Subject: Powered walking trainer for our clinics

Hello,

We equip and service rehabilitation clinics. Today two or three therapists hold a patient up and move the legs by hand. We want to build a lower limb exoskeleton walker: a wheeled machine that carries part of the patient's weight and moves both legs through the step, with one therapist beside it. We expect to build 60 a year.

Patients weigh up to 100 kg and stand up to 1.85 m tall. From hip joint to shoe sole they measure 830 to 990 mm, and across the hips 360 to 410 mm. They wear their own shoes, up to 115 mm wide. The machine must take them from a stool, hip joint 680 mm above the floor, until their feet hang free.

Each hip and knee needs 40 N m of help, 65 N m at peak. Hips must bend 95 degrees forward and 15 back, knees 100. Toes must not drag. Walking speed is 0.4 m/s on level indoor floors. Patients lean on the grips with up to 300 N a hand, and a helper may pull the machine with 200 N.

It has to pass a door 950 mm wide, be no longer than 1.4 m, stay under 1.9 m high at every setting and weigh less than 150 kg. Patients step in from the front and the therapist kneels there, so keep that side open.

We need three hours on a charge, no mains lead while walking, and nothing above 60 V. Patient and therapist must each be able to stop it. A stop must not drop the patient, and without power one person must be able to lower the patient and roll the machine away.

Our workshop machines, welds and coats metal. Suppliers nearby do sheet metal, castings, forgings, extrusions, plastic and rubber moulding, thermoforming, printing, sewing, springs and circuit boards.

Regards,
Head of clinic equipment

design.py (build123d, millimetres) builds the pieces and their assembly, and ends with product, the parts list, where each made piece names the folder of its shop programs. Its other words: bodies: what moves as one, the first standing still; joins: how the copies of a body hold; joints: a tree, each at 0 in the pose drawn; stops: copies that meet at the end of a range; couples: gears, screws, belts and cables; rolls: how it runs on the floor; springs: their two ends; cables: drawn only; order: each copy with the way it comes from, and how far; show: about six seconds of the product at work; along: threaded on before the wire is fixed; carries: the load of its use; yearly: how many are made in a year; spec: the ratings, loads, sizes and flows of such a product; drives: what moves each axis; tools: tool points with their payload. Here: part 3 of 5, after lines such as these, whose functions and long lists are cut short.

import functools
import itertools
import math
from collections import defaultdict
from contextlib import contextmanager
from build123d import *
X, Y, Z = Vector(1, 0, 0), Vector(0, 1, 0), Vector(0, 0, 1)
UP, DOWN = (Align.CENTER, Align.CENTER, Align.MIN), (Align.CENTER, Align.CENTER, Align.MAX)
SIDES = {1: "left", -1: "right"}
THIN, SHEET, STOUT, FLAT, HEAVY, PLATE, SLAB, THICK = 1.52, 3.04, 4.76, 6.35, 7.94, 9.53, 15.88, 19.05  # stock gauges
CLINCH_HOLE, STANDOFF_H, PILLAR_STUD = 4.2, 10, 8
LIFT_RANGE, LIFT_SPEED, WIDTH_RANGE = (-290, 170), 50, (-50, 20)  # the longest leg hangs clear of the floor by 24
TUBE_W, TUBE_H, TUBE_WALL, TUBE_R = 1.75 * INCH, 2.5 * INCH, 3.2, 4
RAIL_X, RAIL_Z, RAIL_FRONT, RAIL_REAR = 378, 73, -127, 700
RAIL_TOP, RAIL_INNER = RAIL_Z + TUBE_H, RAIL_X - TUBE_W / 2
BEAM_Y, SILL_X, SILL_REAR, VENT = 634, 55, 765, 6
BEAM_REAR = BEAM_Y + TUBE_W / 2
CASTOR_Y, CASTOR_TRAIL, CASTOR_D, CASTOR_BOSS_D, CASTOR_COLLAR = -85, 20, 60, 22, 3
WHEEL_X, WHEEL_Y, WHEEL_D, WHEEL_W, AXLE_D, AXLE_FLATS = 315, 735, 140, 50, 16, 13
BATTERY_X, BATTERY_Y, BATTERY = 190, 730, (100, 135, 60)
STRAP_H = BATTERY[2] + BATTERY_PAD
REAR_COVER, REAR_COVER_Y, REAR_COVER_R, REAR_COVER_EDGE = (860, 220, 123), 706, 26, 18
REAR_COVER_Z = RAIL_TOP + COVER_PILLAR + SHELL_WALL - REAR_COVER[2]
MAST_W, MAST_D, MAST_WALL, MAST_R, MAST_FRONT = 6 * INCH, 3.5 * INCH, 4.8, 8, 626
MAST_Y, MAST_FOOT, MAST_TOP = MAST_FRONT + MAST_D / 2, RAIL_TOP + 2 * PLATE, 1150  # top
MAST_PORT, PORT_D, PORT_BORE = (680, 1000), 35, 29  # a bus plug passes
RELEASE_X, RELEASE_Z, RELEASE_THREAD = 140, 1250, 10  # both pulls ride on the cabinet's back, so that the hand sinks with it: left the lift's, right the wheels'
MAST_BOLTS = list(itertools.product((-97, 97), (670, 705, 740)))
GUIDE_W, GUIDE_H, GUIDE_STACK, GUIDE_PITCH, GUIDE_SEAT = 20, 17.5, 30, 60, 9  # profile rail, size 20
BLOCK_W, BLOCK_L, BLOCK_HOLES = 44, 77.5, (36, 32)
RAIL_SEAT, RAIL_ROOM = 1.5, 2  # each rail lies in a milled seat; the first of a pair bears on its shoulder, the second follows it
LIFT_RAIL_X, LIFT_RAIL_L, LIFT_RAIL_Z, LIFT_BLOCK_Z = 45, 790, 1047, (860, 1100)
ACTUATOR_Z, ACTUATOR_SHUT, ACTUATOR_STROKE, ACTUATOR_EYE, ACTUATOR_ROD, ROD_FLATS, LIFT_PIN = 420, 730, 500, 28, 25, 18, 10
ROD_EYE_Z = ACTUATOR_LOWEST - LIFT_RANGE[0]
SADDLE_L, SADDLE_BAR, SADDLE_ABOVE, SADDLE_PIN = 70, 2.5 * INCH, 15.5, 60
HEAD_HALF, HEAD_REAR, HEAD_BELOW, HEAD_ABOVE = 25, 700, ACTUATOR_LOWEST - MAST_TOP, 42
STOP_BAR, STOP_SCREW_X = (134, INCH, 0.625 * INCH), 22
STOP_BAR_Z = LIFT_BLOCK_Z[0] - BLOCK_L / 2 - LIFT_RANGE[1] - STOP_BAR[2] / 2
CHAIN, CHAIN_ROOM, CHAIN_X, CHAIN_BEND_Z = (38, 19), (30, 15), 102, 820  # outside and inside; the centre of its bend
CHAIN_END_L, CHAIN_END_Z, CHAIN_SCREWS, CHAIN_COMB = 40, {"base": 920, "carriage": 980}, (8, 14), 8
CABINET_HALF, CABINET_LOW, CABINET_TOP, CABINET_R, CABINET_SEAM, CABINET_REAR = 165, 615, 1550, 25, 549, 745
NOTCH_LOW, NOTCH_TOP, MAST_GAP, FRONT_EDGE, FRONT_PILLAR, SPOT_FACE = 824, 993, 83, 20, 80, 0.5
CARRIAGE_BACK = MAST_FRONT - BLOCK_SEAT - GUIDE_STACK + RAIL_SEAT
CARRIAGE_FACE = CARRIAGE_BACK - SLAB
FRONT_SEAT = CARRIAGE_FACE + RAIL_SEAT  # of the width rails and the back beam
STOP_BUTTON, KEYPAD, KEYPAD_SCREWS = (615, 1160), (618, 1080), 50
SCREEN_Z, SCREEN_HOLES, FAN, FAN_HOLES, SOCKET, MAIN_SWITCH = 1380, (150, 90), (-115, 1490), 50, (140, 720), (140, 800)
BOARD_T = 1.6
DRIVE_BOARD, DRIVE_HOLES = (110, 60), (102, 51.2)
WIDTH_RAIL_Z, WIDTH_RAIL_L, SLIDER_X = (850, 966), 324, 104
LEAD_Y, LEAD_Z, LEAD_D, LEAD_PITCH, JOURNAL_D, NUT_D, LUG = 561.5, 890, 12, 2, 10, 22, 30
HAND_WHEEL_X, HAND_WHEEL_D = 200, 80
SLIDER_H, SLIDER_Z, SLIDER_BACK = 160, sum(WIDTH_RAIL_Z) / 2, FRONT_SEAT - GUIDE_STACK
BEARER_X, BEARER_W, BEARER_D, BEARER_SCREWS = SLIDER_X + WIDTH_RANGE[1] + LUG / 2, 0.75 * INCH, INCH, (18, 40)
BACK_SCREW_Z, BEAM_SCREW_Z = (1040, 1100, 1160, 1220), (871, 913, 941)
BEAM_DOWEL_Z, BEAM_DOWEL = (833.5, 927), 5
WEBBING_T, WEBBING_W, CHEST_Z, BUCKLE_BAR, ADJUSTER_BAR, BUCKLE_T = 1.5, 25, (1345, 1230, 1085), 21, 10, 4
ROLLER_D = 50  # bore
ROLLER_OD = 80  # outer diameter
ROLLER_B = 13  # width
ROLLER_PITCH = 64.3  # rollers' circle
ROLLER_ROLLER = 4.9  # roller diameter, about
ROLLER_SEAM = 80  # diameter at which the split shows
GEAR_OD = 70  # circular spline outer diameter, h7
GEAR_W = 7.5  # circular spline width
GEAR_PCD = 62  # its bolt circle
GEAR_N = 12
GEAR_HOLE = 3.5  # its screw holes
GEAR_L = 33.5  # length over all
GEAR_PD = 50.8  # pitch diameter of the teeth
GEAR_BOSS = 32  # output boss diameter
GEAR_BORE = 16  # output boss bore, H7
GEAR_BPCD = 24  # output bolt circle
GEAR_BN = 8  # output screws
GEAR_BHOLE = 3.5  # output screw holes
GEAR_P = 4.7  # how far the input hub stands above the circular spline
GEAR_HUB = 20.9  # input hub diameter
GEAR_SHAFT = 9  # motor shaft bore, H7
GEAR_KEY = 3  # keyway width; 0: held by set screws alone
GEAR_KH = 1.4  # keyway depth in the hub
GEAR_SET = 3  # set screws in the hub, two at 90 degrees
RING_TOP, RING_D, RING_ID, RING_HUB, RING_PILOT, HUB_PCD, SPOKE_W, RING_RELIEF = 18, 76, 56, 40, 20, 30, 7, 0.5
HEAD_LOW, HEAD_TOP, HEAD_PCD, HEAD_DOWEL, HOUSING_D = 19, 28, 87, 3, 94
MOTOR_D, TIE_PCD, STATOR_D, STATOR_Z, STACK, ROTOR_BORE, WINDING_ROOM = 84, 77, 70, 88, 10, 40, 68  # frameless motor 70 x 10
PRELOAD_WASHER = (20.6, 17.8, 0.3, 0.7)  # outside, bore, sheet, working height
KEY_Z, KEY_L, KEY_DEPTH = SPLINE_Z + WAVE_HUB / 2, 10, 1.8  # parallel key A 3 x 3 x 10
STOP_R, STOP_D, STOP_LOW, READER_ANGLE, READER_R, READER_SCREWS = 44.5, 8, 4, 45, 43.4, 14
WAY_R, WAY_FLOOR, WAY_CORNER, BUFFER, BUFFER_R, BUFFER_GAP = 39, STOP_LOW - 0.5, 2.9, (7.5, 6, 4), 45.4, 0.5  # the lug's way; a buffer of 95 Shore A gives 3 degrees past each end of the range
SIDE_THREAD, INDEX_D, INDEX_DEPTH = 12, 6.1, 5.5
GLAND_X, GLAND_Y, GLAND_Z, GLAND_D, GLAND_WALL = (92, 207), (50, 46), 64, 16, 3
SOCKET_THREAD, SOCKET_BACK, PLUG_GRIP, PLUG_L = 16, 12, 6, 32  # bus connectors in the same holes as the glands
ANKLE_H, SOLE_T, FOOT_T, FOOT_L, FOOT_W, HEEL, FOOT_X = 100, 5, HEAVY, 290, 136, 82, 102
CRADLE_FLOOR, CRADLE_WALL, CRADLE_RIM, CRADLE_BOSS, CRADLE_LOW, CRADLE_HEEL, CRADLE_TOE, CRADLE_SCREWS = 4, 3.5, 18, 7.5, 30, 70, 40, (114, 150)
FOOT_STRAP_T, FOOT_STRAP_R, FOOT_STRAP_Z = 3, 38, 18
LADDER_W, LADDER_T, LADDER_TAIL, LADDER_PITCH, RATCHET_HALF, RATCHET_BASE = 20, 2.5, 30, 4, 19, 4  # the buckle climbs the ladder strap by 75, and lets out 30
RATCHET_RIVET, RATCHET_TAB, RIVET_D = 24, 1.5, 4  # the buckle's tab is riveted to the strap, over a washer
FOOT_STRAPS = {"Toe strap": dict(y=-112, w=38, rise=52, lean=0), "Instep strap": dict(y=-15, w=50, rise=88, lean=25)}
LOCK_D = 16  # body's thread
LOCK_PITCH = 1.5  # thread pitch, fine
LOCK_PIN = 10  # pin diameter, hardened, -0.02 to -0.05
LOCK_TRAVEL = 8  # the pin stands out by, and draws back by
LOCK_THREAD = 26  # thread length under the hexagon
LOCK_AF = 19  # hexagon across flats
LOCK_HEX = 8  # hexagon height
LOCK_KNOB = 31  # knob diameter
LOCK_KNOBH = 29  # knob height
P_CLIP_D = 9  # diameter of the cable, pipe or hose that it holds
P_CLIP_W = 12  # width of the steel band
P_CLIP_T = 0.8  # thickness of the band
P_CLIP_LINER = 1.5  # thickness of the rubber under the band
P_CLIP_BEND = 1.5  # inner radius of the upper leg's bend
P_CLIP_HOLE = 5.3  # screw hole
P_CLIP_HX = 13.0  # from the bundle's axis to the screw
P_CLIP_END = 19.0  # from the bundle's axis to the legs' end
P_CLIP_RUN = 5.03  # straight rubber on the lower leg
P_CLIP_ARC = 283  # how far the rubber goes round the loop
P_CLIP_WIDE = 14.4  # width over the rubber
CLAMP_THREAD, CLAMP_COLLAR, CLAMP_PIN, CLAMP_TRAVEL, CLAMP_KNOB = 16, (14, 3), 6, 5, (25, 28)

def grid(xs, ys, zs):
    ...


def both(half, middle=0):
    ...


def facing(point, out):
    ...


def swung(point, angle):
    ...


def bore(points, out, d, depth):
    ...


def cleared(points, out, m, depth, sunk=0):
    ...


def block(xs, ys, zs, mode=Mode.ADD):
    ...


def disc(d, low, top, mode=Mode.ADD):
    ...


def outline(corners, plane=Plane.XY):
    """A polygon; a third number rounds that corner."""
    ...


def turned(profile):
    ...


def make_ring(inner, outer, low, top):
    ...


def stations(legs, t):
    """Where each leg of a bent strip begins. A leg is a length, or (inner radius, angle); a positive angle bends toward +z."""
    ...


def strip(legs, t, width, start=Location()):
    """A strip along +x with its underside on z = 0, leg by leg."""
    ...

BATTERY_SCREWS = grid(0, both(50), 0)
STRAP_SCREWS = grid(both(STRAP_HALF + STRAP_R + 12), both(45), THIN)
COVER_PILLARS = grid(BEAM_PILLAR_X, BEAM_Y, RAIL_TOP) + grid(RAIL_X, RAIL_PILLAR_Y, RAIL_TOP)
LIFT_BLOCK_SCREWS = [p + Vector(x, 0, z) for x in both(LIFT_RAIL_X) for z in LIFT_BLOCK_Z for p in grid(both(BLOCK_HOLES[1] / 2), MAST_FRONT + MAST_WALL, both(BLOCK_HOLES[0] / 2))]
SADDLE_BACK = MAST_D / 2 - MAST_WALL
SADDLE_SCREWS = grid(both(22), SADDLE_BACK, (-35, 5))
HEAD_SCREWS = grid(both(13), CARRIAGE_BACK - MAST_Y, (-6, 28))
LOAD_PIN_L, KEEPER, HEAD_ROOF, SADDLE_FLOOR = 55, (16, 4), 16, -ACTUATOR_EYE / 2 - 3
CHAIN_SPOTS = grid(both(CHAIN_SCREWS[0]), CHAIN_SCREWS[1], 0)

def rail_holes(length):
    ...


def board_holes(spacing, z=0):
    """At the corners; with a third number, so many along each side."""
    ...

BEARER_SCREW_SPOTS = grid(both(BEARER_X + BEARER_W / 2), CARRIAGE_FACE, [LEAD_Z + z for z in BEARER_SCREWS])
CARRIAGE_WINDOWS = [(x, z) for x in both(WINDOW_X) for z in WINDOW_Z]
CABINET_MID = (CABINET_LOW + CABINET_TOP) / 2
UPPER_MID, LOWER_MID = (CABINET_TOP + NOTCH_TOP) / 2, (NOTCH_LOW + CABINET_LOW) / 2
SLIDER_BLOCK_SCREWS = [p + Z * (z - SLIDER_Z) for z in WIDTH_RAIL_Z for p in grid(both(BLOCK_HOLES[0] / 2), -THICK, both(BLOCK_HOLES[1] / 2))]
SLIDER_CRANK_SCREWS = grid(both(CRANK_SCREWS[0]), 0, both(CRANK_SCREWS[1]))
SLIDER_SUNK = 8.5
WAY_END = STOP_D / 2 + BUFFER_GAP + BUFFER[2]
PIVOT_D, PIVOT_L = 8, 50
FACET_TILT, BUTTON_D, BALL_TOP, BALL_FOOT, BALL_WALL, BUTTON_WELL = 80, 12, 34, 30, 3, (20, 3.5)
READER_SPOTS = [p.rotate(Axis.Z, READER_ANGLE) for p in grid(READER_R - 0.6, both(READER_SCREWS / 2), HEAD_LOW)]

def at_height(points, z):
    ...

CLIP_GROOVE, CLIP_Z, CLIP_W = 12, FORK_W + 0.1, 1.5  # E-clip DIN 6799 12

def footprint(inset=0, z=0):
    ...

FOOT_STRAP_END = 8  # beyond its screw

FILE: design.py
def foot_strap_legs(name):
    return [FOOT_STRAP_END + FOOT_STRAPS[name]["rise"] - FOOT_STRAP_R, (FOOT_STRAP_R, 90), FOOT_W / 2 - FOOT_STRAP_R + RATCHET_HALF + 3]

def make_foot_strap(name):
    """From the cradle's inner side over the shoe. Its end carries the buckle, and slides under the ladder strap as that is drawn in."""
    with BuildPart() as strap:
        strip(foot_strap_legs(name), FOOT_STRAP_T, FOOT_STRAPS[name]["w"])
        cleared([(FOOT_STRAP_END, 0, FOOT_STRAP_T)], Z, 4, FOOT_STRAP_T)
        with Locations(stations(foot_strap_legs(name), FOOT_STRAP_T)[-1] * Pos(-RATCHET_HALF - 3 - RATCHET_RIVET, 0, 0)):
            Cylinder(RIVET_D / 2 + 0.1, FOOT_STRAP_T, align=UP, mode=Mode.SUBTRACT)
    return strap.part


# ---------------------------------------------------------------- bought parts

HEADS = {"ISO4762": {3: (5.5, 3, 2.5), 4: (7, 4, 3), 5: (8.5, 5, 4), 6: (10, 6, 5), 8: (13, 8, 6)},
         "ISO7380": {3: (5.7, 1.65, 2), 4: (7.6, 2.2, 2.5), 5: (9.5, 2.75, 3), 6: (10.5, 3.3, 4), 8: (14, 4.4, 5)},
         "ISO10642": {4: (8.96, 2.48, 2.5)}}  # diameter, height, key
SCREW_NAMES = {"ISO4762": "Cap screw", "ISO7380": "Button screw", "ISO10642": "Countersunk screw"}
CAP, BUTTON, SUNK = HEADS


def hexagon(flats, low, top, mode=Mode.ADD):
    with BuildSketch(Plane.XY.offset(low)) as section:
        RegularPolygon(flats / 2, 6, major_radius=False)
    extrude(section.sketch, top - low, mode=mode)


def make_screw(standard, m, length):
    d, h, key = HEADS[standard][m]
    head = {CAP: [(m, 0), (d, 0), (d, h, h / 10), (0, h)], BUTTON: [(m, 0), (d, 0), (d, 0.15 * h), (0.9 * d, 0.45 * h), (0.68 * d, 0.8 * h), (0.45 * d, h), (0, h)], SUNK: [(m, -h), (d, 0), (0, 0)]}[standard]
    with BuildPart() as screw:
        turned([(0, -length), (m, -length), *head])
        hexagon(key, head[-1][1] - 0.55 * h, head[-1][1], Mode.SUBTRACT)
    return screw.part


def make_nut(m, flats, height):
    with BuildPart() as nut:
        hexagon(flats, 0, height)
        disc(m, 0, height, Mode.SUBTRACT)
    return nut.part


def make_turned(profile):
    with BuildPart() as part:
        turned(profile)
    return part.part


def make_pin(d, length):
    return make_turned([(0, 0), (d, 0, d / 10), (d, length, d / 10), (0, length)])


def make_spring_pin(d, length):
    """ISO 8752, as it sits in its hole."""
    with BuildPart() as pin:
        turned([(0.6 * d, -length), (d, -length, d / 10), (d, 0, d / 10), (0.6 * d, 0)])
        block(both(0.06 * d), (-d, 0), (-length, 0), Mode.SUBTRACT)
    return pin.part


def make_preload_washer():
    outer, inner, t, high = PRELOAD_WASHER
    rims = [Edge.make_spline([(*swung((d / 2, 0), a), (high - t) * (1 + math.cos(math.radians(3 * a))) / 2) for a in range(0, 360, 10)], periodic=True) for d in (inner, outer)]
    with BuildPart() as washer:
        extrude(Face.make_surface_from_curves(*rims), amount=t, dir=Z)
    return washer.part


def make_bush(d, outer, length, flange):
    return make_turned([(d + 0.04, 1 - length), (outer, 1 - length), (outer, 0), (flange, 0), (flange, 1), (d + 0.04, 1)])


def make_pillar(m, flats, height, stud):
    with BuildPart() as pillar:
        hexagon(flats, 0, height)
        disc(m, -stud, 0)
        disc(m, height - stud - 1, height, Mode.SUBTRACT)
    return pillar.part


def make_e_clip():
    with BuildPart() as clip:
        add(make_ring(CLIP_GROOVE, 23, 0, 1.3))
        block((0, 12), both(5.2), (0, 1.3), Mode.SUBTRACT)
    return clip.part


def make_gland():
    with BuildPart() as gland:
        turned([(0, -8), (GLAND_D, -8), (GLAND_D, 0), (18, 0), (18, 25, 3), (0, 25)])
        hexagon(19, 0, 3.5)
        hexagon(19, 7, 18)
        disc(10, -8, 25, Mode.SUBTRACT)
    return gland.part


def make_bus_socket():
    """Goes in from behind the wall, which lies on z = 0."""
    with BuildPart() as socket:
        turned([(0, -SOCKET_BACK), (15, -SOCKET_BACK, 1), (15, 0), (GLAND_D, 0), (GLAND_D, SOCKET_THREAD, 0.5), (0, SOCKET_THREAD)])
        hexagon(19, -3, 0)
    return socket.part


def make_bus_plug():
    return make_turned([(GLAND_D, 0), (20, 0, 0.5), (20, 12, 0.5), (17, 12), (17, 22), (13, PLUG_L, 1), (0, PLUG_L), (0, PLUG_GRIP), (GLAND_D, PLUG_GRIP)])


RELEASE_BACK = 14


def make_release_pull():
    with BuildPart() as pull:
        turned([(0, -RELEASE_BACK), (RELEASE_THREAD, -RELEASE_BACK, 1), (RELEASE_THREAD, 0), (8, 0), (8, 12), (25, 17, 1), (25, 25, 3), (0, 25)])
        hexagon(14, 0, 5)
    return pull.part


def make_wheel_release():
    """A T-handle, so that the hand tells it from the lift's knob."""
    with BuildPart() as pull:
        turned([(0, -RELEASE_BACK), (RELEASE_THREAD, -RELEASE_BACK, 1), (RELEASE_THREAD, 0), (8, 0), (8, 26), (0, 26)])
        hexagon(14, 0, 5)
        with Locations(facing(Z * 26, X)):
            add(make_turned([(0, -25), (12, -25, 2), (12, 25, 2), (0, 25)]))
    return pull.part


def make_snap_bushing(bore_d, hole, length, flange, rim):
    return make_turned([(bore_d, -length), (hole, -length, 0.4), (hole, 0), (flange, 0), (flange, rim, rim / 3), (bore_d, rim, rim / 3)])


def make_lock_body():
    with BuildPart() as body:
        Cylinder(LOCK_D / 2, LOCK_THREAD, align=(Align.CENTER, Align.CENTER, Align.MAX))
        chamfer(body.edges().group_by(Axis.Z)[0], 0.6 * LOCK_PITCH)
        with BuildSketch():
            RegularPolygon(LOCK_AF / 2, 6, major_radius=False)
        extrude(amount=LOCK_HEX)
        Cylinder(LOCK_PIN / 2 + 0.03, 4 * LOCK_THREAD, mode=Mode.SUBTRACT)
    return body.part


def make_lock_plunger():
    low, r = LOCK_HEX + 0.3, LOCK_KNOB / 2  # the knob's underside
    with BuildPart() as plunger:
        with Locations((0, 0, -LOCK_THREAD - LOCK_TRAVEL)):
            Cylinder(LOCK_PIN / 2, LOCK_THREAD + LOCK_TRAVEL + low + 1, align=(Align.CENTER, Align.CENTER, Align.MIN))
        chamfer(plunger.edges().group_by(Axis.Z)[0], 0.08 * LOCK_PIN)
        with BuildSketch(Plane.XZ):
            with BuildLine():
                neck = Spline((0.62 * r, low), (0.94 * r, low + 0.55 * LOCK_KNOBH), tangents=((-0.1, 1), (1, 0.9)))
                rim = ThreePointArc(neck @ 1, (r, low + 0.65 * LOCK_KNOBH), (0.93 * r, low + 0.76 * LOCK_KNOBH))
                crown = Spline(rim @ 1, (0, low + LOCK_KNOBH), tangents=((-0.6, 0.5), (-1, 0)))
                Polyline(crown @ 1, (0, low), neck @ 0)
            make_face()
        revolve(axis=Axis.Z)
    return plunger.part


def make_clamp_body():
    """Its tip lies on z = 0. The spring inside and the teeth by which the knob turns it are left out"""
    bore_d, top = CLAMP_PIN + 0.06, CLAMP_THREAD + CLAMP_COLLAR[1]
    return make_turned([(bore_d, 0), (SIDE_THREAD, 0, 0.9), (SIDE_THREAD, CLAMP_THREAD), (CLAMP_COLLAR[0], CLAMP_THREAD), (CLAMP_COLLAR[0], top), (bore_d, top)])


def make_clamp_knob():
    neck = CLAMP_THREAD + CLAMP_COLLAR[1] + 0.3
    d, top = CLAMP_KNOB[0], neck + CLAMP_KNOB[1]
    return make_turned([(0, -CLAMP_TRAVEL), (CLAMP_PIN, -CLAMP_TRAVEL, 0.6), (CLAMP_PIN, neck), (SIDE_THREAD, neck), (SIDE_THREAD, top - 17), (d, top - 13, 1), (d, top, 3), (0, top)])


def make_adjuster():
    with BuildPart() as adjuster:
        with BuildSketch():
            RectangleRounded(2 * ADJUSTER_BAR + 8, 32, 4)
            with Locations(*[(x, 0) for x in both(ADJUSTER_BAR - 2)]):
                RectangleRounded(4, WEBBING_W + 2, 1, mode=Mode.SUBTRACT)
        extrude(amount=BUCKLE_T)
    return adjuster.part


def make_chest_buckle():
    with BuildPart() as buckle:
        with BuildSketch():
            RectangleRounded(2 * BUCKLE_BAR + 8, 34, 5)
            with Locations(*[(x, 0) for x in both(BUCKLE_BAR - 2)]):
                RectangleRounded(4, WEBBING_W + 2, 1, mode=Mode.SUBTRACT)
        extrude(amount=BUCKLE_T)
        with BuildSketch(Plane.XY.offset(BUCKLE_T)):
            RectangleRounded(26, 27, 5)
        extrude(amount=4)
        fillet(buckle.edges().group_by(Axis.Z)[-1], 1.5)
    return buckle.part


def make_ratchet_buckle():
    """Its base lies on z = 0; the ladder strap comes from +x and runs through its channel, under lever and pawl."""
    half, roof = LADDER_W / 2, RATCHET_BASE + LADDER_T
    with BuildPart() as buckle:
        extrude(outline([(-RATCHET_HALF, 0), (RATCHET_HALF, 0), (RATCHET_HALF, roof + 4, 2), (4, roof + 14, 7), (-RATCHET_HALF, roof + 6, 2)], Plane.XZ), half + 2.5, both=True)
        block((-RATCHET_RIVET - 6, RATCHET_HALF), both(half + 2.5), (0, RATCHET_TAB))
        bore([(-RATCHET_RIVET, 0, RATCHET_TAB)], Z, RIVET_D + 0.1, RATCHET_TAB)
        block(both(RATCHET_HALF), both(half + 0.5), (RATCHET_BASE, roof), Mode.SUBTRACT)
        block(both(RATCHET_HALF), both(half), (roof + 2, roof + 14), Mode.SUBTRACT)
        extrude(outline([(-RATCHET_HALF, 13), (-4, 5), (12, 5, 2), (6, 13, 3), (1 - RATCHET_HALF, 16, 1)], Plane.XZ.shift_origin(Z * roof)), half, both=True)
    return buckle.part


RIVET_GRIP = RATCHET_TAB + FOOT_STRAP_T + 1


def make_rivet():
    head = [(7, 0), (6.1, 1), (4, 1.9), (0, 2.4)]
    return make_turned([*[(d, -RIVET_GRIP - z) for d, z in head[::-1]], (RIVET_D, -RIVET_GRIP), (RIVET_D, 0), *head])


def make_ladder_strap(name):
    """From the cradle's outer side through the buckle, with its teeth outward."""
    rise, bend, top = FOOT_STRAP_END + FOOT_STRAPS[name]["rise"] + FOOT_STRAP_T + RATCHET_BASE - FOOT_STRAP_R, (FOOT_STRAP_R, 90), FOOT_W / 2 - FOOT_STRAP_R + RATCHET_HALF + LADDER_TAIL
    step = math.degrees(LADDER_PITCH / FOOT_STRAP_R)
    teeth = [[rise, (FOOT_STRAP_R, step * k)] for k in range(int(90 / step))] + [[rise, bend, x] for x in range(0, int(top) - LADDER_PITCH, LADDER_PITCH)]
    with BuildPart() as ladder:
        strip([rise, bend, top], LADDER_T, LADDER_W)
        cleared([(FOOT_STRAP_END, 0, LADDER_T)], Z, 4, LADDER_T)
        with Locations(*[stations(legs, LADDER_T)[-1] for legs in teeth]):
            Box(LADDER_PITCH / 2, LADDER_W - 4, 2, mode=Mode.SUBTRACT)
    return ladder.part


def make_chain_end():
    """Its floor lies on z = 0, the chain leaves along -y; each lead is tied to a tooth of the comb."""
    with BuildPart() as end:
        floor, cheek = (CHAIN[1] - CHAIN_ROOM[1]) / 2, CHAIN_END_L - 2 * CHAIN_COMB
        block(both(CHAIN[0] / 2), (0, CHAIN_END_L), (0, floor))
        for side in SIDES:
            block((side * CHAIN_ROOM[0] / 2, side * CHAIN[0] / 2), (0, cheek), (0, CHAIN[1]))
        with Locations((0, CHAIN_END_L, floor / 2)), GridLocations(CHAIN_COMB, 0, 4, 1):
            Box(3, 2 * CHAIN_COMB, floor, mode=Mode.SUBTRACT)
        cleared(at_height(CHAIN_SPOTS, floor), Z, 4, floor)
    return end.part


P_CLIP_AXIS = P_CLIP_D / 2 + P_CLIP_LINER + P_CLIP_T


def make_p_clip_band():
    r, b = P_CLIP_D / 2 + P_CLIP_LINER + P_CLIP_T / 2, P_CLIP_BEND + P_CLIP_T / 2  # to the middle of the band: the loop, the upper leg's bend
    zl, zu = r + P_CLIP_T / 2, 1.5 * P_CLIP_T + 0.2
    fall = math.asin((zl - zu - b) / (r + b))
    xb = (r + b) * math.cos(fall)
    deg = math.degrees(fall)
    with BuildPart() as band:
        with BuildLine(Plane.XZ) as path:
            Line((P_CLIP_END, P_CLIP_T / 2), (0, P_CLIP_T / 2))
            CenterArc((0, zl), r, -90, -270 - deg)
            CenterArc((xb, zu + b), b, 180 - deg, 90 + deg)
            Line((xb, zu), (P_CLIP_END, zu))
        with BuildSketch(Plane(origin=(P_CLIP_END, 0, P_CLIP_T / 2), x_dir=(0, 1, 0), z_dir=(-1, 0, 0))):
            Rectangle(P_CLIP_W, P_CLIP_T)
        sweep(path=path.line)
        with Locations((P_CLIP_HX, 0)):
            Cylinder(P_CLIP_HOLE / 2, 10, mode=Mode.SUBTRACT)
        fillet(band.edges().filter_by(Axis.Z).group_by(Axis.X)[-1], 0.4 * P_CLIP_W)  # the legs' rounded ends
    return band.part


def make_p_clip_liner():
    r = P_CLIP_D / 2 + P_CLIP_LINER  # the band's inside
    zl = r + P_CLIP_T
    with BuildPart() as liner:
        with BuildSketch(Plane.YZ) as channel:  # a channel that grips the band's edges
            with Locations((0, (P_CLIP_T + P_CLIP_LINER - 0.8) / 2)):
                Rectangle(P_CLIP_WIDE, P_CLIP_T + P_CLIP_LINER + 0.8)
            with Locations((0, P_CLIP_T / 2)):
                Rectangle(P_CLIP_W + 0.1, P_CLIP_T + 0.1, mode=Mode.SUBTRACT)
            with Locations((0, -0.5)):
                Rectangle(P_CLIP_W - 4, 1.2, mode=Mode.SUBTRACT)
        extrude(amount=P_CLIP_RUN)
        revolve(channel.sketch, axis=Axis((0, 0, zl), (0, 1, 0)), revolution_arc=P_CLIP_ARC)
        split(bisect_by=Plane.XY)  # the screw presses the lips flat on the face below
    return liner.part


def make_case(size, holes=(), m=4, ears=0):
    """A boxed unit on z = 0, with tapped holes in its base, or screw holes in ears of that thickness."""
    with BuildPart() as case:
        with BuildSketch():
            RectangleRounded(size[0] - 30 * bool(ears), size[1], 4)
        extrude(amount=size[2])
        fillet(case.edges().group_by(Axis.Z)[-1], 2)
        if ears:
            block(both(size[0] / 2), both(size[1] / 2 - 5), (0, ears))
            cleared(at_height(holes, ears), Z, m, ears)
        elif holes:
            bore(holes, -Z, m, 10)
    return case.part


def make_fan():
    with BuildPart() as fan:
        add(make_case((60, 60, 25), board_holes((FAN_HOLES, FAN_HOLES))))
        add(make_ring(28, 56, 0, 25), mode=Mode.SUBTRACT)
        with Locations((0, 0, 12)), PolarLocations(21, 7):
            Box(16, 1.2, 20, rotation=(40, 0, 0))
    return fan.part


def make_panel_part(front, behind):
    """For a 22 mm hole, the panel's face on z = 0."""
    return make_turned([(0, -behind), (20, -behind), (20, -12), (22, -12), (22, 0), *front, (0, front[-1][1])])


def make_guide_rail(length):
    with BuildPart() as rail:
        half = [(GUIDE_W / 2, 0), (GUIDE_W / 2, 6), (7.3, 9), (7.3, 11), (GUIDE_W / 2, 14), (GUIDE_W / 2, GUIDE_H)]
        extrude(outline(half + [(-y, z) for y, z in half[::-1]], Plane.YZ), length / 2, both=True)
        bore(grid(rail_holes(length), 0, GUIDE_H), Z, 6, GUIDE_H)
        bore(grid(rail_holes(length), 0, GUIDE_H), Z, 9.5, GUIDE_H - GUIDE_SEAT)
    return rail.part


BLOCK_SPOTS = board_holes(BLOCK_HOLES, GUIDE_STACK)


def make_guide_block():
    with BuildPart() as runner:
        block(both(25.25), both(BLOCK_W / 2), (4.6, GUIDE_STACK))
        block(both(BLOCK_L / 2), both(BLOCK_W / 2 - 0.5), (4.6, GUIDE_STACK - 1))
        half = [(GUIDE_W / 2 + 0.05, 0), (GUIDE_W / 2 + 0.05, 6.05), (7.35, 9.05), (7.35, 10.95), (GUIDE_W / 2 + 0.05, 13.95), (GUIDE_W / 2 + 0.05, GUIDE_H + 0.05)]
        extrude(outline(half + [(-y, z) for y, z in half[::-1]], Plane.YZ), BLOCK_L, both=True, mode=Mode.SUBTRACT)
        bore(BLOCK_SPOTS, Z, 5, 6)
    return runner.part


MOTOR_OFFSET, GEARBOX, LIFT_MOTOR = 44.5, (18, 63), (50, 160)


def make_actuator_housing():
    with BuildPart() as housing:
        with BuildSketch(Plane.XY.offset(GEARBOX[0])):
            with Locations((-MOTOR_OFFSET / 2, 0)):
                SlotCenterToCenter(MOTOR_OFFSET, 50)
        extrude(amount=GEARBOX[1] - GEARBOX[0])
        block(both(ACTUATOR_EYE / 2), both(ACTUATOR_EYE / 2), (-ACTUATOR_EYE / 2, GEARBOX[0]))
        bore([(0, ACTUATOR_EYE / 2, 0)], Y, LIFT_PIN + 0.2, ACTUATOR_EYE)
        disc(36, GEARBOX[1], ACTUATOR_SHUT - 24)
        disc(ACTUATOR_ROD + 0.2, GEARBOX[1] - 2, ACTUATOR_SHUT, Mode.SUBTRACT)
        with Locations((-MOTOR_OFFSET, 0, GEARBOX[1])):
            Cylinder(LIFT_MOTOR[0] / 2 - 0.5, LIFT_MOTOR[1], align=UP)
    return housing.part


def make_actuator_rod():
    """About its eye."""
    with BuildPart() as rod:
        turned([(0, GEARBOX[1] - ACTUATOR_SHUT), (ACTUATOR_ROD, GEARBOX[1] - ACTUATOR_SHUT), (ACTUATOR_ROD, ACTUATOR_ROD / 2, 2), (0, ACTUATOR_ROD / 2)])
        for side in SIDES:
            block(both(ACTUATOR_ROD), (side * ROD_FLATS / 2, side * ACTUATOR_ROD), (-HEAD_BELOW - 2, ACTUATOR_ROD), Mode.SUBTRACT)
        bore([(0, ACTUATOR_ROD / 2, 0)], Y, LIFT_PIN + 0.05, ACTUATOR_ROD)
    return rod.part


WHEEL_GAP = RAIL_INNER - PLATE - WHEEL_X - WHEEL_W / 2
AXLE_L = 21


def make_hub_stator():
    """Its shoulder on z = 0, the wheel below."""
    with BuildPart() as stator:
        turned([(0, -WHEEL_GAP - 42), (100, -WHEEL_GAP - 42), (100, -WHEEL_GAP - 8), (26, -WHEEL_GAP - 8), (26, 0), (AXLE_D, 0), (AXLE_D, AXLE_L, 1), (0, AXLE_L)])
        for side in SIDES:
            block((side * AXLE_FLATS / 2, side * AXLE_D), both(AXLE_D), (0, AXLE_L), Mode.SUBTRACT)
    return stator.part


def make_hub_wheel():
    low, top = -WHEEL_GAP - WHEEL_W, -WHEEL_GAP
    return make_turned([(0, low), (WHEEL_D, low, 6), (WHEEL_D, top, 6), (26.1, top), (26.1, top - 7.9), (101, top - 7.9), (101, low + 7.9), (0, low + 7.9)])


CASTOR_H = RAIL_Z - CASTOR_COLLAR


def make_castor_stem():
    with BuildPart() as stem:
        turned([(0, -8.6), (16, -8.6), (16, -7.1), (10, -7.1), (10, -3.9), (34, -3.9), (34, -2), (0, -2)])
        hexagon(27, -3, 0)
        disc(12, 0, 20)
    return stem.part


def make_castor_fork():
    with BuildPart() as fork:
        axle = CASTOR_D / 2 - CASTOR_H
        extrude(outline([(-17, -4), (-2, axle + 12, 20), (CASTOR_TRAIL - 8, axle - 9, 7), (CASTOR_TRAIL + 12, axle - 9, 8), (CASTOR_TRAIL + 12, -4, 6)], Plane.YZ), 19, both=True)
        block(both(13.5), both(50), (-60, -7), Mode.SUBTRACT)
        disc(10.1, -7, -4, Mode.SUBTRACT)
        with Locations(facing((0, CASTOR_TRAIL, axle), X)):
            Cylinder(4, 44)
    return fork.part


def make_castor_wheel():
    return make_turned([(8.1, -13.3), (18, -13.3), (18, -9), (44, -9), (46, -12), (CASTOR_D, -12, 3), (CASTOR_D, 12, 3), (46, 12), (44, 9), (18, 9), (18, 13.3), (8.1, 13.3)])


HAND_WHEEL_PIN = 9
LEAD_SHOULDER = BEARER_X - 1.05


def make_lead_screw():
    with BuildPart() as screw:
        turned([(0, -BEARER_X - BEARER_W), (JOURNAL_D, -BEARER_X - BEARER_W, 0.5), (JOURNAL_D, -LEAD_SHOULDER), (LEAD_D, -LEAD_SHOULDER), (LEAD_D, LEAD_SHOULDER), (JOURNAL_D, LEAD_SHOULDER),
                (JOURNAL_D, HAND_WHEEL_X + 20, 0.5), (0, HAND_WHEEL_X + 20)])
        bore([(0, LEAD_D, HAND_WHEEL_X + HAND_WHEEL_PIN)], Y, 4, 2 * LEAD_D)
    return screw.part


def make_hand_wheel():
    with BuildPart() as wheel:
        disc(22, 0, 22)
        with Locations((0, 0, 22)):
            Torus(HAND_WHEEL_D / 2 - 7, 7)
            with Locations((0, 0, -3)), PolarLocations(19, 3):
                Box(24, 9, 5)
            with Locations((HAND_WHEEL_D / 2 - 7, 0, 0)):
                Cylinder(5.5, 40, align=UP)
        disc(JOURNAL_D, 0, 22, Mode.SUBTRACT)
        bore([(0, 11, HAND_WHEEL_PIN)], Y, 4, 22)
    return wheel.part


def make_roller_outer_ring():
    p, h, c = ROLLER_PITCH / 2, ROLLER_ROLLER * 0.707, ROLLER_B / 2
    with BuildPart() as ring:
        with BuildSketch(Plane.XZ):
            with BuildLine():  # the V is the rollers' track
                Polyline((p + 0.25, 0), (ROLLER_OD / 2, 0), (ROLLER_OD / 2, ROLLER_B), (p + 0.25, ROLLER_B), (p + 0.25, c + h), (p + 0.25 + h, c), (p + 0.25, c - h), close=True)
            make_face()
        revolve(axis=Axis.Z)
        chamfer(ring.edges().filter_by(GeomType.CIRCLE).group_by(SortBy.RADIUS)[-1], ROLLER_B * 0.05)
        with BuildSketch(Plane.XZ):
            with Locations((ROLLER_SEAM / 2, c)):
                Rectangle(0.8, ROLLER_B * 0.04)
        revolve(axis=Axis.Z, mode=Mode.SUBTRACT)
    return ring.part


def make_roller_inner_ring():
    p, h, c = ROLLER_PITCH / 2, ROLLER_ROLLER * 0.707, ROLLER_B / 2
    with BuildPart() as ring:
        with BuildSketch(Plane.XZ):
            with BuildLine():  # the row of crossed rollers is drawn as one ridge on this ring
                Polyline((ROLLER_D / 2, 0), (p - 0.25, 0), (p - 0.25, c - h), (p, c - h), (p + h, c), (p, c + h), (p - 0.25, c + h), (p - 0.25, ROLLER_B), (ROLLER_D / 2, ROLLER_B), close=True)
            make_face()
        revolve(axis=Axis.Z)
        chamfer(ring.edges().filter_by(GeomType.CIRCLE).group_by(SortBy.RADIUS)[0], ROLLER_B * 0.05)
        with BuildSketch(Plane.XZ):
            with Locations((ROLLER_SEAM / 2, c)):
                Rectangle(0.8, ROLLER_B * 0.04)
        revolve(axis=Axis.Z, mode=Mode.SUBTRACT)
    return ring.part


def make_lip_seal(shaft, outer, width):
    return make_turned([(shaft + 1, 0), (outer, 0), (outer, width), (outer - 1.6, width), (outer - 1.6, 1), (shaft + 2.6, 1), (shaft + 2, width - 0.5), (shaft, width - 1)])


def make_gear_circular_spline():
    with BuildPart() as ring:
        Cylinder(GEAR_OD / 2, GEAR_W, align=(Align.CENTER, Align.CENTER, Align.MIN))
        chamfer(ring.edges().filter_by(GeomType.CIRCLE), 0.01 * GEAR_OD)
        Hole(0.501 * GEAR_PD)  # the fine teeth (0.2 to 1 mm high) are drawn as smooth faces
        with PolarLocations(GEAR_PCD / 2, GEAR_N):
            Hole(GEAR_HOLE / 2)
    return ring.part


def make_gear_flexspline():
    r, t = 0.4965 * GEAR_PD, 0.012 * GEAR_PD  # outside radius and wall of the cup
    low, b = GEAR_P + GEAR_W - GEAR_L, GEAR_BOSS / 2
    with BuildPart() as cup:
        with BuildSketch(Plane.XZ):
            with BuildLine():
                Polyline((0, low), (b, low), (b, low + t / 2), (r - 4 * t, low + t / 2), (r - t / 2, low + 4 * t), (r - t / 2, -t), (r, 0), (r, GEAR_W),
                         (r - 1.5 * t, GEAR_W), (r - 1.5 * t, -t), (r - 1.5 * t, low + 4.5 * t), (r - 4.5 * t, low + 1.5 * t), (b, low + 1.5 * t), (b, low + 7 * t), (0, low + 7 * t), close=True)
            make_face()
        revolve(axis=Axis.Z)
        Hole(GEAR_BORE / 2)
        with PolarLocations(GEAR_BPCD / 2, GEAR_BN):
            Hole(GEAR_BHOLE / 2)
    return cup.part


def make_gear_wave_generator():
    ball, mid = 0.07 * GEAR_PD, 0.41 * GEAR_PD  # balls of the thin bearing and their circle; its ellipse (a few tenths) isn't drawn
    up = (Align.CENTER, Align.CENTER, Align.MAX)
    with BuildPart() as plug:
        with Locations((0, 0, GEAR_W - 0.3)):
            Cylinder(0.475 * GEAR_PD, GEAR_W - 0.3, align=up)
        with BuildSketch(Plane.XY.offset(GEAR_W)):  # gap between the races, where the balls show
            Circle(mid + 0.4 * ball)
            Circle(mid - 0.4 * ball, mode=Mode.SUBTRACT)
        extrude(amount=-GEAR_W / 2, mode=Mode.SUBTRACT)
        with Locations((0, 0, GEAR_W / 2)):
            with PolarLocations(mid, 23):
                Sphere(ball / 2)
        with Locations((0, 0, GEAR_W + GEAR_P)):
            Cylinder(GEAR_HUB / 2, GEAR_W + GEAR_P, align=up)
            Hole(GEAR_SHAFT / 2)
            if GEAR_KEY:
                with Locations((0, GEAR_SHAFT / 4 + GEAR_KH / 2, 0)):
                    Box(GEAR_KEY, GEAR_SHAFT / 2 + GEAR_KH, 3 * (GEAR_W + GEAR_P), mode=Mode.SUBTRACT)
        with Locations(Location((0, -GEAR_HUB / 4, GEAR_W + GEAR_P / 2), (90, 0, 0)), Location((GEAR_HUB / 4, 0, GEAR_W + GEAR_P / 2), (0, 90, 0))):
            Cylinder(GEAR_SET / 2, GEAR_HUB / 2, mode=Mode.SUBTRACT)
    return plug.part


def make_key():
    with BuildPart() as key:
        with BuildSketch(Plane.XZ.offset(KEY_DEPTH - GEAR_SHAFT / 2)):
            with Locations((0, KEY_Z)):
                SlotOverall(KEY_L, GEAR_KEY, rotation=90)
        extrude(amount=-GEAR_KEY)
    return key.part


def make_stator():
    with BuildPart() as stator:
        low, top = STATOR_Z, STATOR_Z + STACK
        turned([(51, low), (53.6, low), (53.6, low - 5, 1.5), (66, low - 5, 1.5), (66, low), (STATOR_D, low), (STATOR_D, top), (66, top), (66, top + 5, 1.5), (53.6, top + 5, 1.5), (53.6, top), (51, top)])
        with Locations((0, 0, low - 5), (0, 0, top + 5)), PolarLocations(30, 18):
            Box(8, 1, 7, mode=Mode.SUBTRACT)
    return stator.part


def make_read_head():
    with BuildPart() as head:
        with Locations(Rot(0, 0, READER_ANGLE)):
            block((RING_D / 2 + 1.8, HOUSING_D / 2 - 0.5), both(10), (HEAD_LOW - 5, HEAD_LOW))
        cleared(at_height(READER_SPOTS, HEAD_LOW), Z, 3, 5)
    return head.part


def make_load_pin():
    """Its flag, screwed to the lift head, holds it in and keeps its sensing axis upright."""
    with BuildPart() as pin:
        turned([(0, -LOAD_PIN_L), (LIFT_PIN - 0.03, -LOAD_PIN_L, 0.8), (LIFT_PIN - 0.03, 0), (17, 0), (17, 16, 1), (0, 16)])
        with BuildSketch():
            with Locations((KEEPER[0] / 2, 0)):
                SlotCenterToCenter(KEEPER[0], 14)
        extrude(amount=KEEPER[1])
        cleared([(KEEPER[0], 0, KEEPER[1])], Z, 5, KEEPER[1])
    return pin.part


def make_pivot_screw():
    with BuildPart() as screw:
        turned([(0, -PIVOT_L - 11), (6, -PIVOT_L - 11), (6, -PIVOT_L), (PIVOT_D - 0.03, -PIVOT_L), (PIVOT_D - 0.03, 0), (13, 0), (13, 5.5, 0.5), (0, 5.5)])
        hexagon(4, 2.5, 5.5, Mode.SUBTRACT)
    return screw.part


def make_grip_button():
    return make_turned([(0, -18), (BUTTON_D, -18), (BUTTON_D, 0), (15, 0), (15, 1.5), (9, 1.5), (9, 3, 0.5), (0, 3)])


def make_insole():
    with BuildPart() as insole:
        extrude(footprint(CRADLE_RIM + 0.5), CRADLE_FLOOR)
    return insole.part


# ---------------------------------------------------------------- where each copy sits, and the order in which they go on
#
# Screws in the leg drives are class 12.9. Screws in metal get threadlocker, the faces of the circular spline get sealant; neither is listed as a join

PLACES, BODIES, JOINS, JOINTS, COUPLES, STOPS, DRIVES, SPRINGS, CABLES, SCREWS = defaultdict(list), defaultdict(list), [], [], [], [], [], [], [], {}
ORDER = [[]]
HOME = Location()


def point(frame, p):
    return [round(v, 3) for v in (frame * Pos(Vector(p))).position]


def way(frame, v):
    return [round(a, 5) for a in (frame * Pos(Vector(v))).position - frame.position]


def copy_of(piece, body, place):
    PLACES[piece].append(place)
    BODIES[body].append(name := f"{piece}-{len(PLACES[piece])}")
    return name


def step(names, frame, out, travel):
    ORDER[-1].append({"put": names, "from": way(frame, out), "travel": travel} if ORDER[-1] else {"put": names})
    return names


def by_way_of(*moves):
    """The last step comes in by several straight moves."""
    ORDER[-1][-1] = {"put": ORDER[-1][-1]["put"], "path": list(moves)}


def fit(piece, body, frame=HOME, out=Z, travel=60, on=None, how=None):
    """One copy, which comes from out (in its own frame) and may be joined to others."""
    name, = step([copy_of(piece, body, frame)], frame, out, travel)
    JOINS.extend([name, other, how] for other in ([on] if isinstance(on, str) else on or []))
    return name


def fit_unit(parts, out=Z, travel=60):
    """The parts (piece, body, frame) of one bought unit."""
    return step([copy_of(*part) for part in parts], parts[0][2], out, travel)


def fit_row(piece, body, frame, points, out, travel=20, on=None, how=None, back=False):
    """Small parts with their z along out."""
    names = step([copy_of(piece, body, frame * facing(p, out)) for p in points], frame, -out if back else out, travel)
    JOINS.extend([name, on, how] for name in names if on)
    return names


def screws(standard, m, length, body, frame, points, out, travel=None):
    SCREWS[piece := f"{SCREW_NAMES[standard]} M{m}x{length}"] = standard, m, length
    return fit_row(piece, body, frame, points, out, travel or length + 2)


@contextmanager
def group(name, frame=HOME, out=Z, travel=60):
    ORDER.append([])
    yield
    steps = ORDER.pop()
    ORDER[-1] += [{"group": name, "steps": steps}, {"put": ["@" + name], "from": way(frame, out), "travel": travel}]


def joint(name, kind, on, moves, at, axis, **more):
    JOINTS.append({"name": name, "type": kind, "on": on, "moves": moves, "at": list(at), "axis": list(axis), **more})


def stops(name, limits, *pairs):
    STOPS.extend({"joint": name, "at": at, "between": pair} for at, pair in zip(limits, pairs))


def frame_at(origin, x, z):
    return Plane(origin=origin, x_dir=x, z_dir=z).location


def mount_board(piece, body, frame, spacing):
    """A board on four standoffs whose tops are the frame's z = 0."""
    fit(piece, body, frame, travel=30)
    screws(CAP, 3, 6, body, frame, board_holes(spacing, BOARD_T), Z, 100)


def fit_gland(body, frame, wall):
    fit("Cable gland", body, frame, travel=12)
    fit("Gland nut", body, frame * Pos(0, 0, -wall - 5), -Z, 8)


def fit_socket(body, frame, wall, *onward):
    """It comes from inside with its leads and their board plug on."""
    fit("Bus socket", body, frame * Pos(0, 0, -wall))
    by_way_of(way(frame, -Z * 2 * SOCKET_THREAD), *onward)
    fit("Gland nut", body, frame, travel=SOCKET_THREAD)


def fit_plug(body, frame, wall):
    fit("Bus plug", body, frame * Pos(0, 0, SOCKET_THREAD - wall - PLUG_GRIP), travel=10)


def fit_plunger(pieces, travel, name, body, frame):
    parts = fit_unit([(pieces[0], body, frame), (pieces[1], name, frame)], travel=40)
    joint(name, "slide", body, name, frame.position, way(frame, Z), range=[0, travel], holds_by=parts)
    return parts[1]


def fit_buffers(s, body, frame, plate, sweep_range):
    for angle, end in zip(sweep_range, (-s, s)):
        seat = frame_at((BUFFER_R, end * WAY_END, WAY_FLOOR + BUFFER[1] / 2), X, -Y * end)
        fit("Stop buffer", body, frame * Rot(0, 0, s * angle) * seat, X, 10, plate, "glue")


WHEEL_FRAME = {s: frame_at((s * (RAIL_INNER - PLATE), WHEEL_Y, WHEEL_D / 2), Y, X * s) for s in SIDES}
WHEEL_BOARD = {s: Pos(s * BATTERY_X, BATTERY_Y, RAIL_Z + STRAP_H + STANDOFF_H) * Rot(0, 0, 90) for s in SIDES}
TYRES = []


CHAIN_SEAT = {"base": MAST_FRONT + MAST_D + STOUT, "carriage": CARRIAGE_BACK}


def fit_chain_ends(body):
    for x in both(CHAIN_X):
        end = frame_at((x, CHAIN_SEAT[body], CHAIN_END_Z[body]), -X, Y)
        fit("Chain end", body, end, travel=25)
        screws(BUTTON, 4, 10 if body == "carriage" else 8, body, end, at_height(CHAIN_SPOTS, (CHAIN[1] - CHAIN_ROOM[1]) / 2), Z)

def build_actuator():
    """It goes in on the bench, with the mast lying on its back."""
    foot = Pos(0, MAST_Y, ACTUATOR_Z)
    with group("actuator", travel=MAST_TOP - ACTUATOR_Z + 60):
        saddle = fit("Actuator saddle", "base", foot)
        actuator = fit_unit([("Actuator housing", "base", foot), ("Actuator rod", "carriage", Pos(0, MAST_Y, ROD_EYE_Z))])
        fit("Actuator pin", "base", foot * facing((0, SADDLE_BACK - (SADDLE_BAR + SADDLE_PIN) / 2, 0), Y), travel=SADDLE_BAR + 5, on=saddle, how="press")
    screws(BUTTON, 8, 20, "base", foot, [p + Y * MAST_WALL for p in SADDLE_SCREWS], Y)
    for s in SIDES:
        fit("Snap bushing", "base", facing((s * MAST_W / 2, *MAST_PORT), X * s), travel=12, on="Mast-1", how="press")  # both sizes of bushing hold by sprung barbs
    DRIVES.append({"joint": "lift", "by": actuator, "rated": 3000, "peak": 3000, "speed": LIFT_SPEED, "brake": True})


def build_base():
    beam = fit("Cross beam", "base", Pos(0, BEAM_Y, RAIL_Z))
    sills = []
    for s in SIDES:
        rail = fit("Base rail", "base", Pos(s * RAIL_X, RAIL_FRONT, RAIL_Z), X * s, on=beam, how="weld")
        fit("Castor boss", "base", Pos(s * RAIL_X, CASTOR_Y, CASTOR_H), -Z, 30, rail, "weld")
        fit("Wheel bracket", "base", frame_at((s * (RAIL_INNER - PLATE / 2) - PLATE / 2, WHEEL_Y, WHEEL_D / 2), Y, X), X, 80, rail, "weld")
        sills.append(fit("Sill", "base", Pos(s * SILL_X, BEAM_REAR, RAIL_Z), Y, on=beam, how="weld"))
        for x, y, out, tube in ((RAIL_X, RAIL_FRONT, -Y, rail), (RAIL_X, RAIL_REAR, Y, rail), (SILL_X, SILL_REAR, Y, sills[-1])):
            fit("Rail cap", "base", frame_at((s * x, y, RAIL_Z + TUBE_H / 2), X, out), on=tube, how="weld")
        for spot in COVER_PILLARS:
            fit("Cover pillar", "base", Pos(s * spot.X, spot.Y, spot.Z), on=beam if spot.Y == BEAM_Y else rail, how="weld")
    fit("Mast seat", "base", Pos(0, MAST_Y, RAIL_TOP), on=[beam, *sills], how="weld")
    fit("Floor plate", "base", Pos(0, BATTERY_Y, RAIL_Z - STOUT), -Z, 30, [beam, *sills], "weld")
    for s, side in SIDES.items():
        castor, axle = Pos(s * RAIL_X, CASTOR_Y, CASTOR_H), (s * RAIL_X, CASTOR_Y + CASTOR_TRAIL, CASTOR_D / 2)
        *_, roller = fit_unit([("Castor stem", "base", castor), ("Castor fork", f"{side} castor", castor), ("Castor wheel", f"{side} castor wheel", facing(axle, X))], -Z, 25)
        joint(f"{side} castor", "hinge", "base", f"{side} castor", castor.position, Z)
        joint(f"{side} castor wheel", "hinge", f"{side} castor", f"{side} castor wheel", axle, X)
        motor = fit_unit([("Hub motor stator", "base", WHEEL_FRAME[s]), ("Hub motor wheel", f"{side} wheel", WHEEL_FRAME[s])], -Z, AXLE_L + 2)
        fit("Axle nut", "base", WHEEL_FRAME[s] * Pos(0, 0, PLATE), travel=15)
        joint(f"{side} wheel", "hinge", "base", f"{side} wheel", (s * WHEEL_X, WHEEL_Y, WHEEL_D / 2), X)
        DRIVES.append({"joint": f"{side} wheel", "by": motor, "rated": 15, "peak": 30, "speed": 410, "brake": True})
        TYRES.extend([[f"{side} wheel", motor[1]], [f"{side} castor wheel", roller]])
    for s in SIDES:
        tray_floor = Pos(s * BATTERY_X, BATTERY_Y, RAIL_Z)
        pack = fit("Battery pack", "base", tray_floor, travel=90)
        fit("Battery pad", "base", tray_floor * Pos(0, 0, BATTERY[2]), on=pack, how="glue")
        screws(BUTTON, 5, 12, "base", tray_floor, at_height(BATTERY_SCREWS, -STOUT), -Z)
        with group(f"{SIDES[s]} battery strap", travel=90):
            strap = fit("Battery strap", "base", tray_floor)
            fit_row("Clinch standoff", "base", WHEEL_BOARD[s], board_holes(DRIVE_HOLES, -STANDOFF_H), Z, 12, strap, "press", back=True)
        screws(CAP, 4, 6, "base", tray_floor, STRAP_SCREWS, Z)
        mount_board("Drive board", "base", WHEEL_BOARD[s], DRIVE_HOLES)
    with group("mast"):
        flange = fit("Mast flange", "base", Pos(0, MAST_Y, MAST_FOOT - PLATE))
        mast = fit("Mast", "base", Pos(0, MAST_Y, MAST_FOOT), on=flange, how="weld")
        for z in LIFT_BLOCK_Z:
            fit("Block pad", "base", frame_at((0, MAST_FRONT, z), X, -Y), on=mast, how="weld")
        fit("Chain anchor", "base", frame_at((0, MAST_FRONT + MAST_D, CHAIN_END_Z["base"]), -X, Y), on=mast, how="weld")
        build_actuator()
        fit_chain_ends("base")
    fit_row("Washer M8", "base", HOME, [(x, y, MAST_FOOT) for x, y in MAST_BOLTS], Z, 5)
    screws(CAP, 8, 20, "base", HOME, [(x, y, MAST_FOOT + 1.6) for x, y in MAST_BOLTS], Z)


def close_base():
    for s, side in SIDES.items():
        fit(f"{side.capitalize()} rear cover", "base", Pos(0, REAR_COVER_Y, REAR_COVER_Z))
        by_way_of([0, 0, RAIL_TOP - REAR_COVER_Z + 8], [s * REAR_COVER[0] / 2, 0, 0])
        screws(BUTTON, 4, 10, "base", HOME, [(s * p.X, p.Y, REAR_COVER_Z + REAR_COVER[2] - SPOT_FACE) for p in COVER_PILLARS], Z)


def on_face(z, lift=0):
    return frame_at((0, CARRIAGE_FACE - lift, z), X, -Y)


def fit_guide(piece, length, frame, riders):
    """A rail on the carriage plate, and its two blocks (body, place along the rail)."""
    fit(piece, "carriage", frame, travel=25)
    screws(CAP, 5, 20, "carriage", frame, grid(rail_holes(length), 0, GUIDE_SEAT), Z)
    return [fit(piece.replace("rail", "block"), body, frame * Pos(x, 0, 0), X * math.copysign(1, x + 1e-6), length / 2 - abs(x) + BLOCK_L) for body, x in riders]


def build_width_slides():
    for z in WIDTH_RAIL_Z:
        fit_guide("Width rail", WIDTH_RAIL_L, on_face(z, -RAIL_SEAT), [(f"{side} hip arm", s * SLIDER_X) for s, side in SIDES.items()])
    lead, limits = frame_at((0, LEAD_Y, LEAD_Z), Z, X), [w * 360 / LEAD_PITCH for w in WIDTH_RANGE]
    with group("width drive", out=-Y):
        screw, *nuts = fit_unit([("Lead screw", "hand wheel", lead), *[("Lead nut", f"{side} hip arm", lead * Pos(0, 0, s * SLIDER_X)) for s, side in SIDES.items()]])
        for (s, side), nut in zip(SIDES.items(), nuts):
            body, back = f"{side} hip arm", Pos(s * SLIDER_X, SLIDER_BACK, SLIDER_Z)
            with group(f"{side} slider", out=X * s, travel=160):
                slider = fit("Slider", body, back, on=nut, how="glue")
                fit("Crank", body, back * Pos(0, -THICK, 0) * Rot(0, 90 - 90 * s, 0), -Y)
                screws(CAP, 8, 25, body, back, [p - Y * SLIDER_SUNK for p in SLIDER_CRANK_SCREWS], Y)
            with group(f"{side} bearer", out=X * s, travel=100):
                bearer = fit("Screw bearer", "carriage", Pos(s * (BEARER_X + BEARER_W / 2), CARRIAGE_FACE, LEAD_Z))
                fit("Screw bush", "carriage", facing((s * BEARER_X, LEAD_Y, LEAD_Z), -X * s), travel=20, on=bearer, how="press")
            joint(f"{side} width", "slide", "carriage", body, back.position, X * s, range=list(WIDTH_RANGE), holds_by=[nut, screw])
            stops(f"{side} width", WIDTH_RANGE, [slider, "Back beam-1"], [slider, bearer])
            COUPLES.append({"follows": f"{side} width", "drive": "hand wheel", "ratio": LEAD_PITCH / 360, "between": [nut, screw], "unit": True})
    joint("hand wheel", "hinge", "carriage", "hand wheel", lead.position, X, range=limits)
    stops("hand wheel", limits, ["Slider-1", "Back beam-1"], ["Slider-1", "Screw bearer-1"])
    for s, side in SIDES.items():
        screws(CAP, 5, 16, f"{side} hip arm", Pos(s * SLIDER_X, SLIDER_BACK, SLIDER_Z), [p + Y * SLIDER_SUNK for p in SLIDER_BLOCK_SCREWS], -Y)


def build_carriage():
    """The carriage is hung on the actuator's rod and pinned; only then are its blocks screwed to the mast."""
    eye = Pos(0, MAST_Y, ROD_EYE_Z)
    with group("carriage", out=-Y):
        plate = fit("Carriage plate", "carriage", Pos(0, CARRIAGE_FACE, 0))
        for x, z in CARRIAGE_WINDOWS:
            fit("Window liner", "carriage", on_face(z) * Pos(x, 0, 0), Z, 25, plate, "glue")
        fit_chain_ends("carriage")
        build_width_slides()
        with group("back beam", out=-Y, travel=250):
            beam = fit("Back beam", "carriage", frame_at((THICK / 2, FRONT_SEAT, 0), -Y, -X))
            fit_row("Beam dowel", "carriage", HOME, grid(0, FRONT_SEAT - 7, BEAM_DOWEL_Z), Y, 10, beam, "press")
        screws(CAP, 8, 35, "carriage", HOME, grid(0, CARRIAGE_BACK, BEAM_SCREW_Z), Y)
        screws(CAP, 5, 25, "carriage", HOME, [p + Y * SLAB for p in BEARER_SCREW_SPOTS], Y)
        blocks = [fit_guide("Lift rail", LIFT_RAIL_L, frame_at((x, CARRIAGE_BACK - RAIL_SEAT, LIFT_RAIL_Z), Z, Y), [("base", z - LIFT_RAIL_Z) for z in LIFT_BLOCK_Z]) for x in both(LIFT_RAIL_X)]
        stop = fit("Lift stop", "carriage", Pos(0, CARRIAGE_BACK, STOP_BAR_Z), Y)
        screws(CAP, 6, 30, "carriage", HOME, grid(both(STOP_SCREW_X), CARRIAGE_BACK + STOP_BAR[1] - 6, STOP_BAR_Z), Y)
        head = fit("Lift head", "carriage", eye, Y)
        screws(CAP, 8, 30, "carriage", eye, [p - Y * SLAB for p in HEAD_SCREWS], -Y)
    by_way_of([0, 0, 40], [0, -150, 0])
    pin = eye * frame_at((0, HEAD_REAR - MAST_Y, 0), X, Y)
    fit("Load pin", "carriage", pin, travel=70)
    screws(CAP, 5, 12, "carriage", pin, [(KEEPER[0], 0, KEEPER[1])], Z)
    screws(CAP, 5, 14, "base", HOME, LIFT_BLOCK_SCREWS, Y)
    joint("lift", "slide", "base", "carriage", eye.position, Z, range=list(LIFT_RANGE))
    stops("lift", LIFT_RANGE, [head, "Mast-1"], [stop, blocks[0][0]])


BACK_PANEL = frame_at((0, CABINET_REAR, CABINET_MID), X, -Y)
UPPER_FRAME, LOWER_FRAME = (frame_at((0, CABINET_SEAM, z), X, -Y) for z in (UPPER_MID, LOWER_MID))
KEYPAD_SPOTS = grid(0, both(KEYPAD_SCREWS / 2), 0)
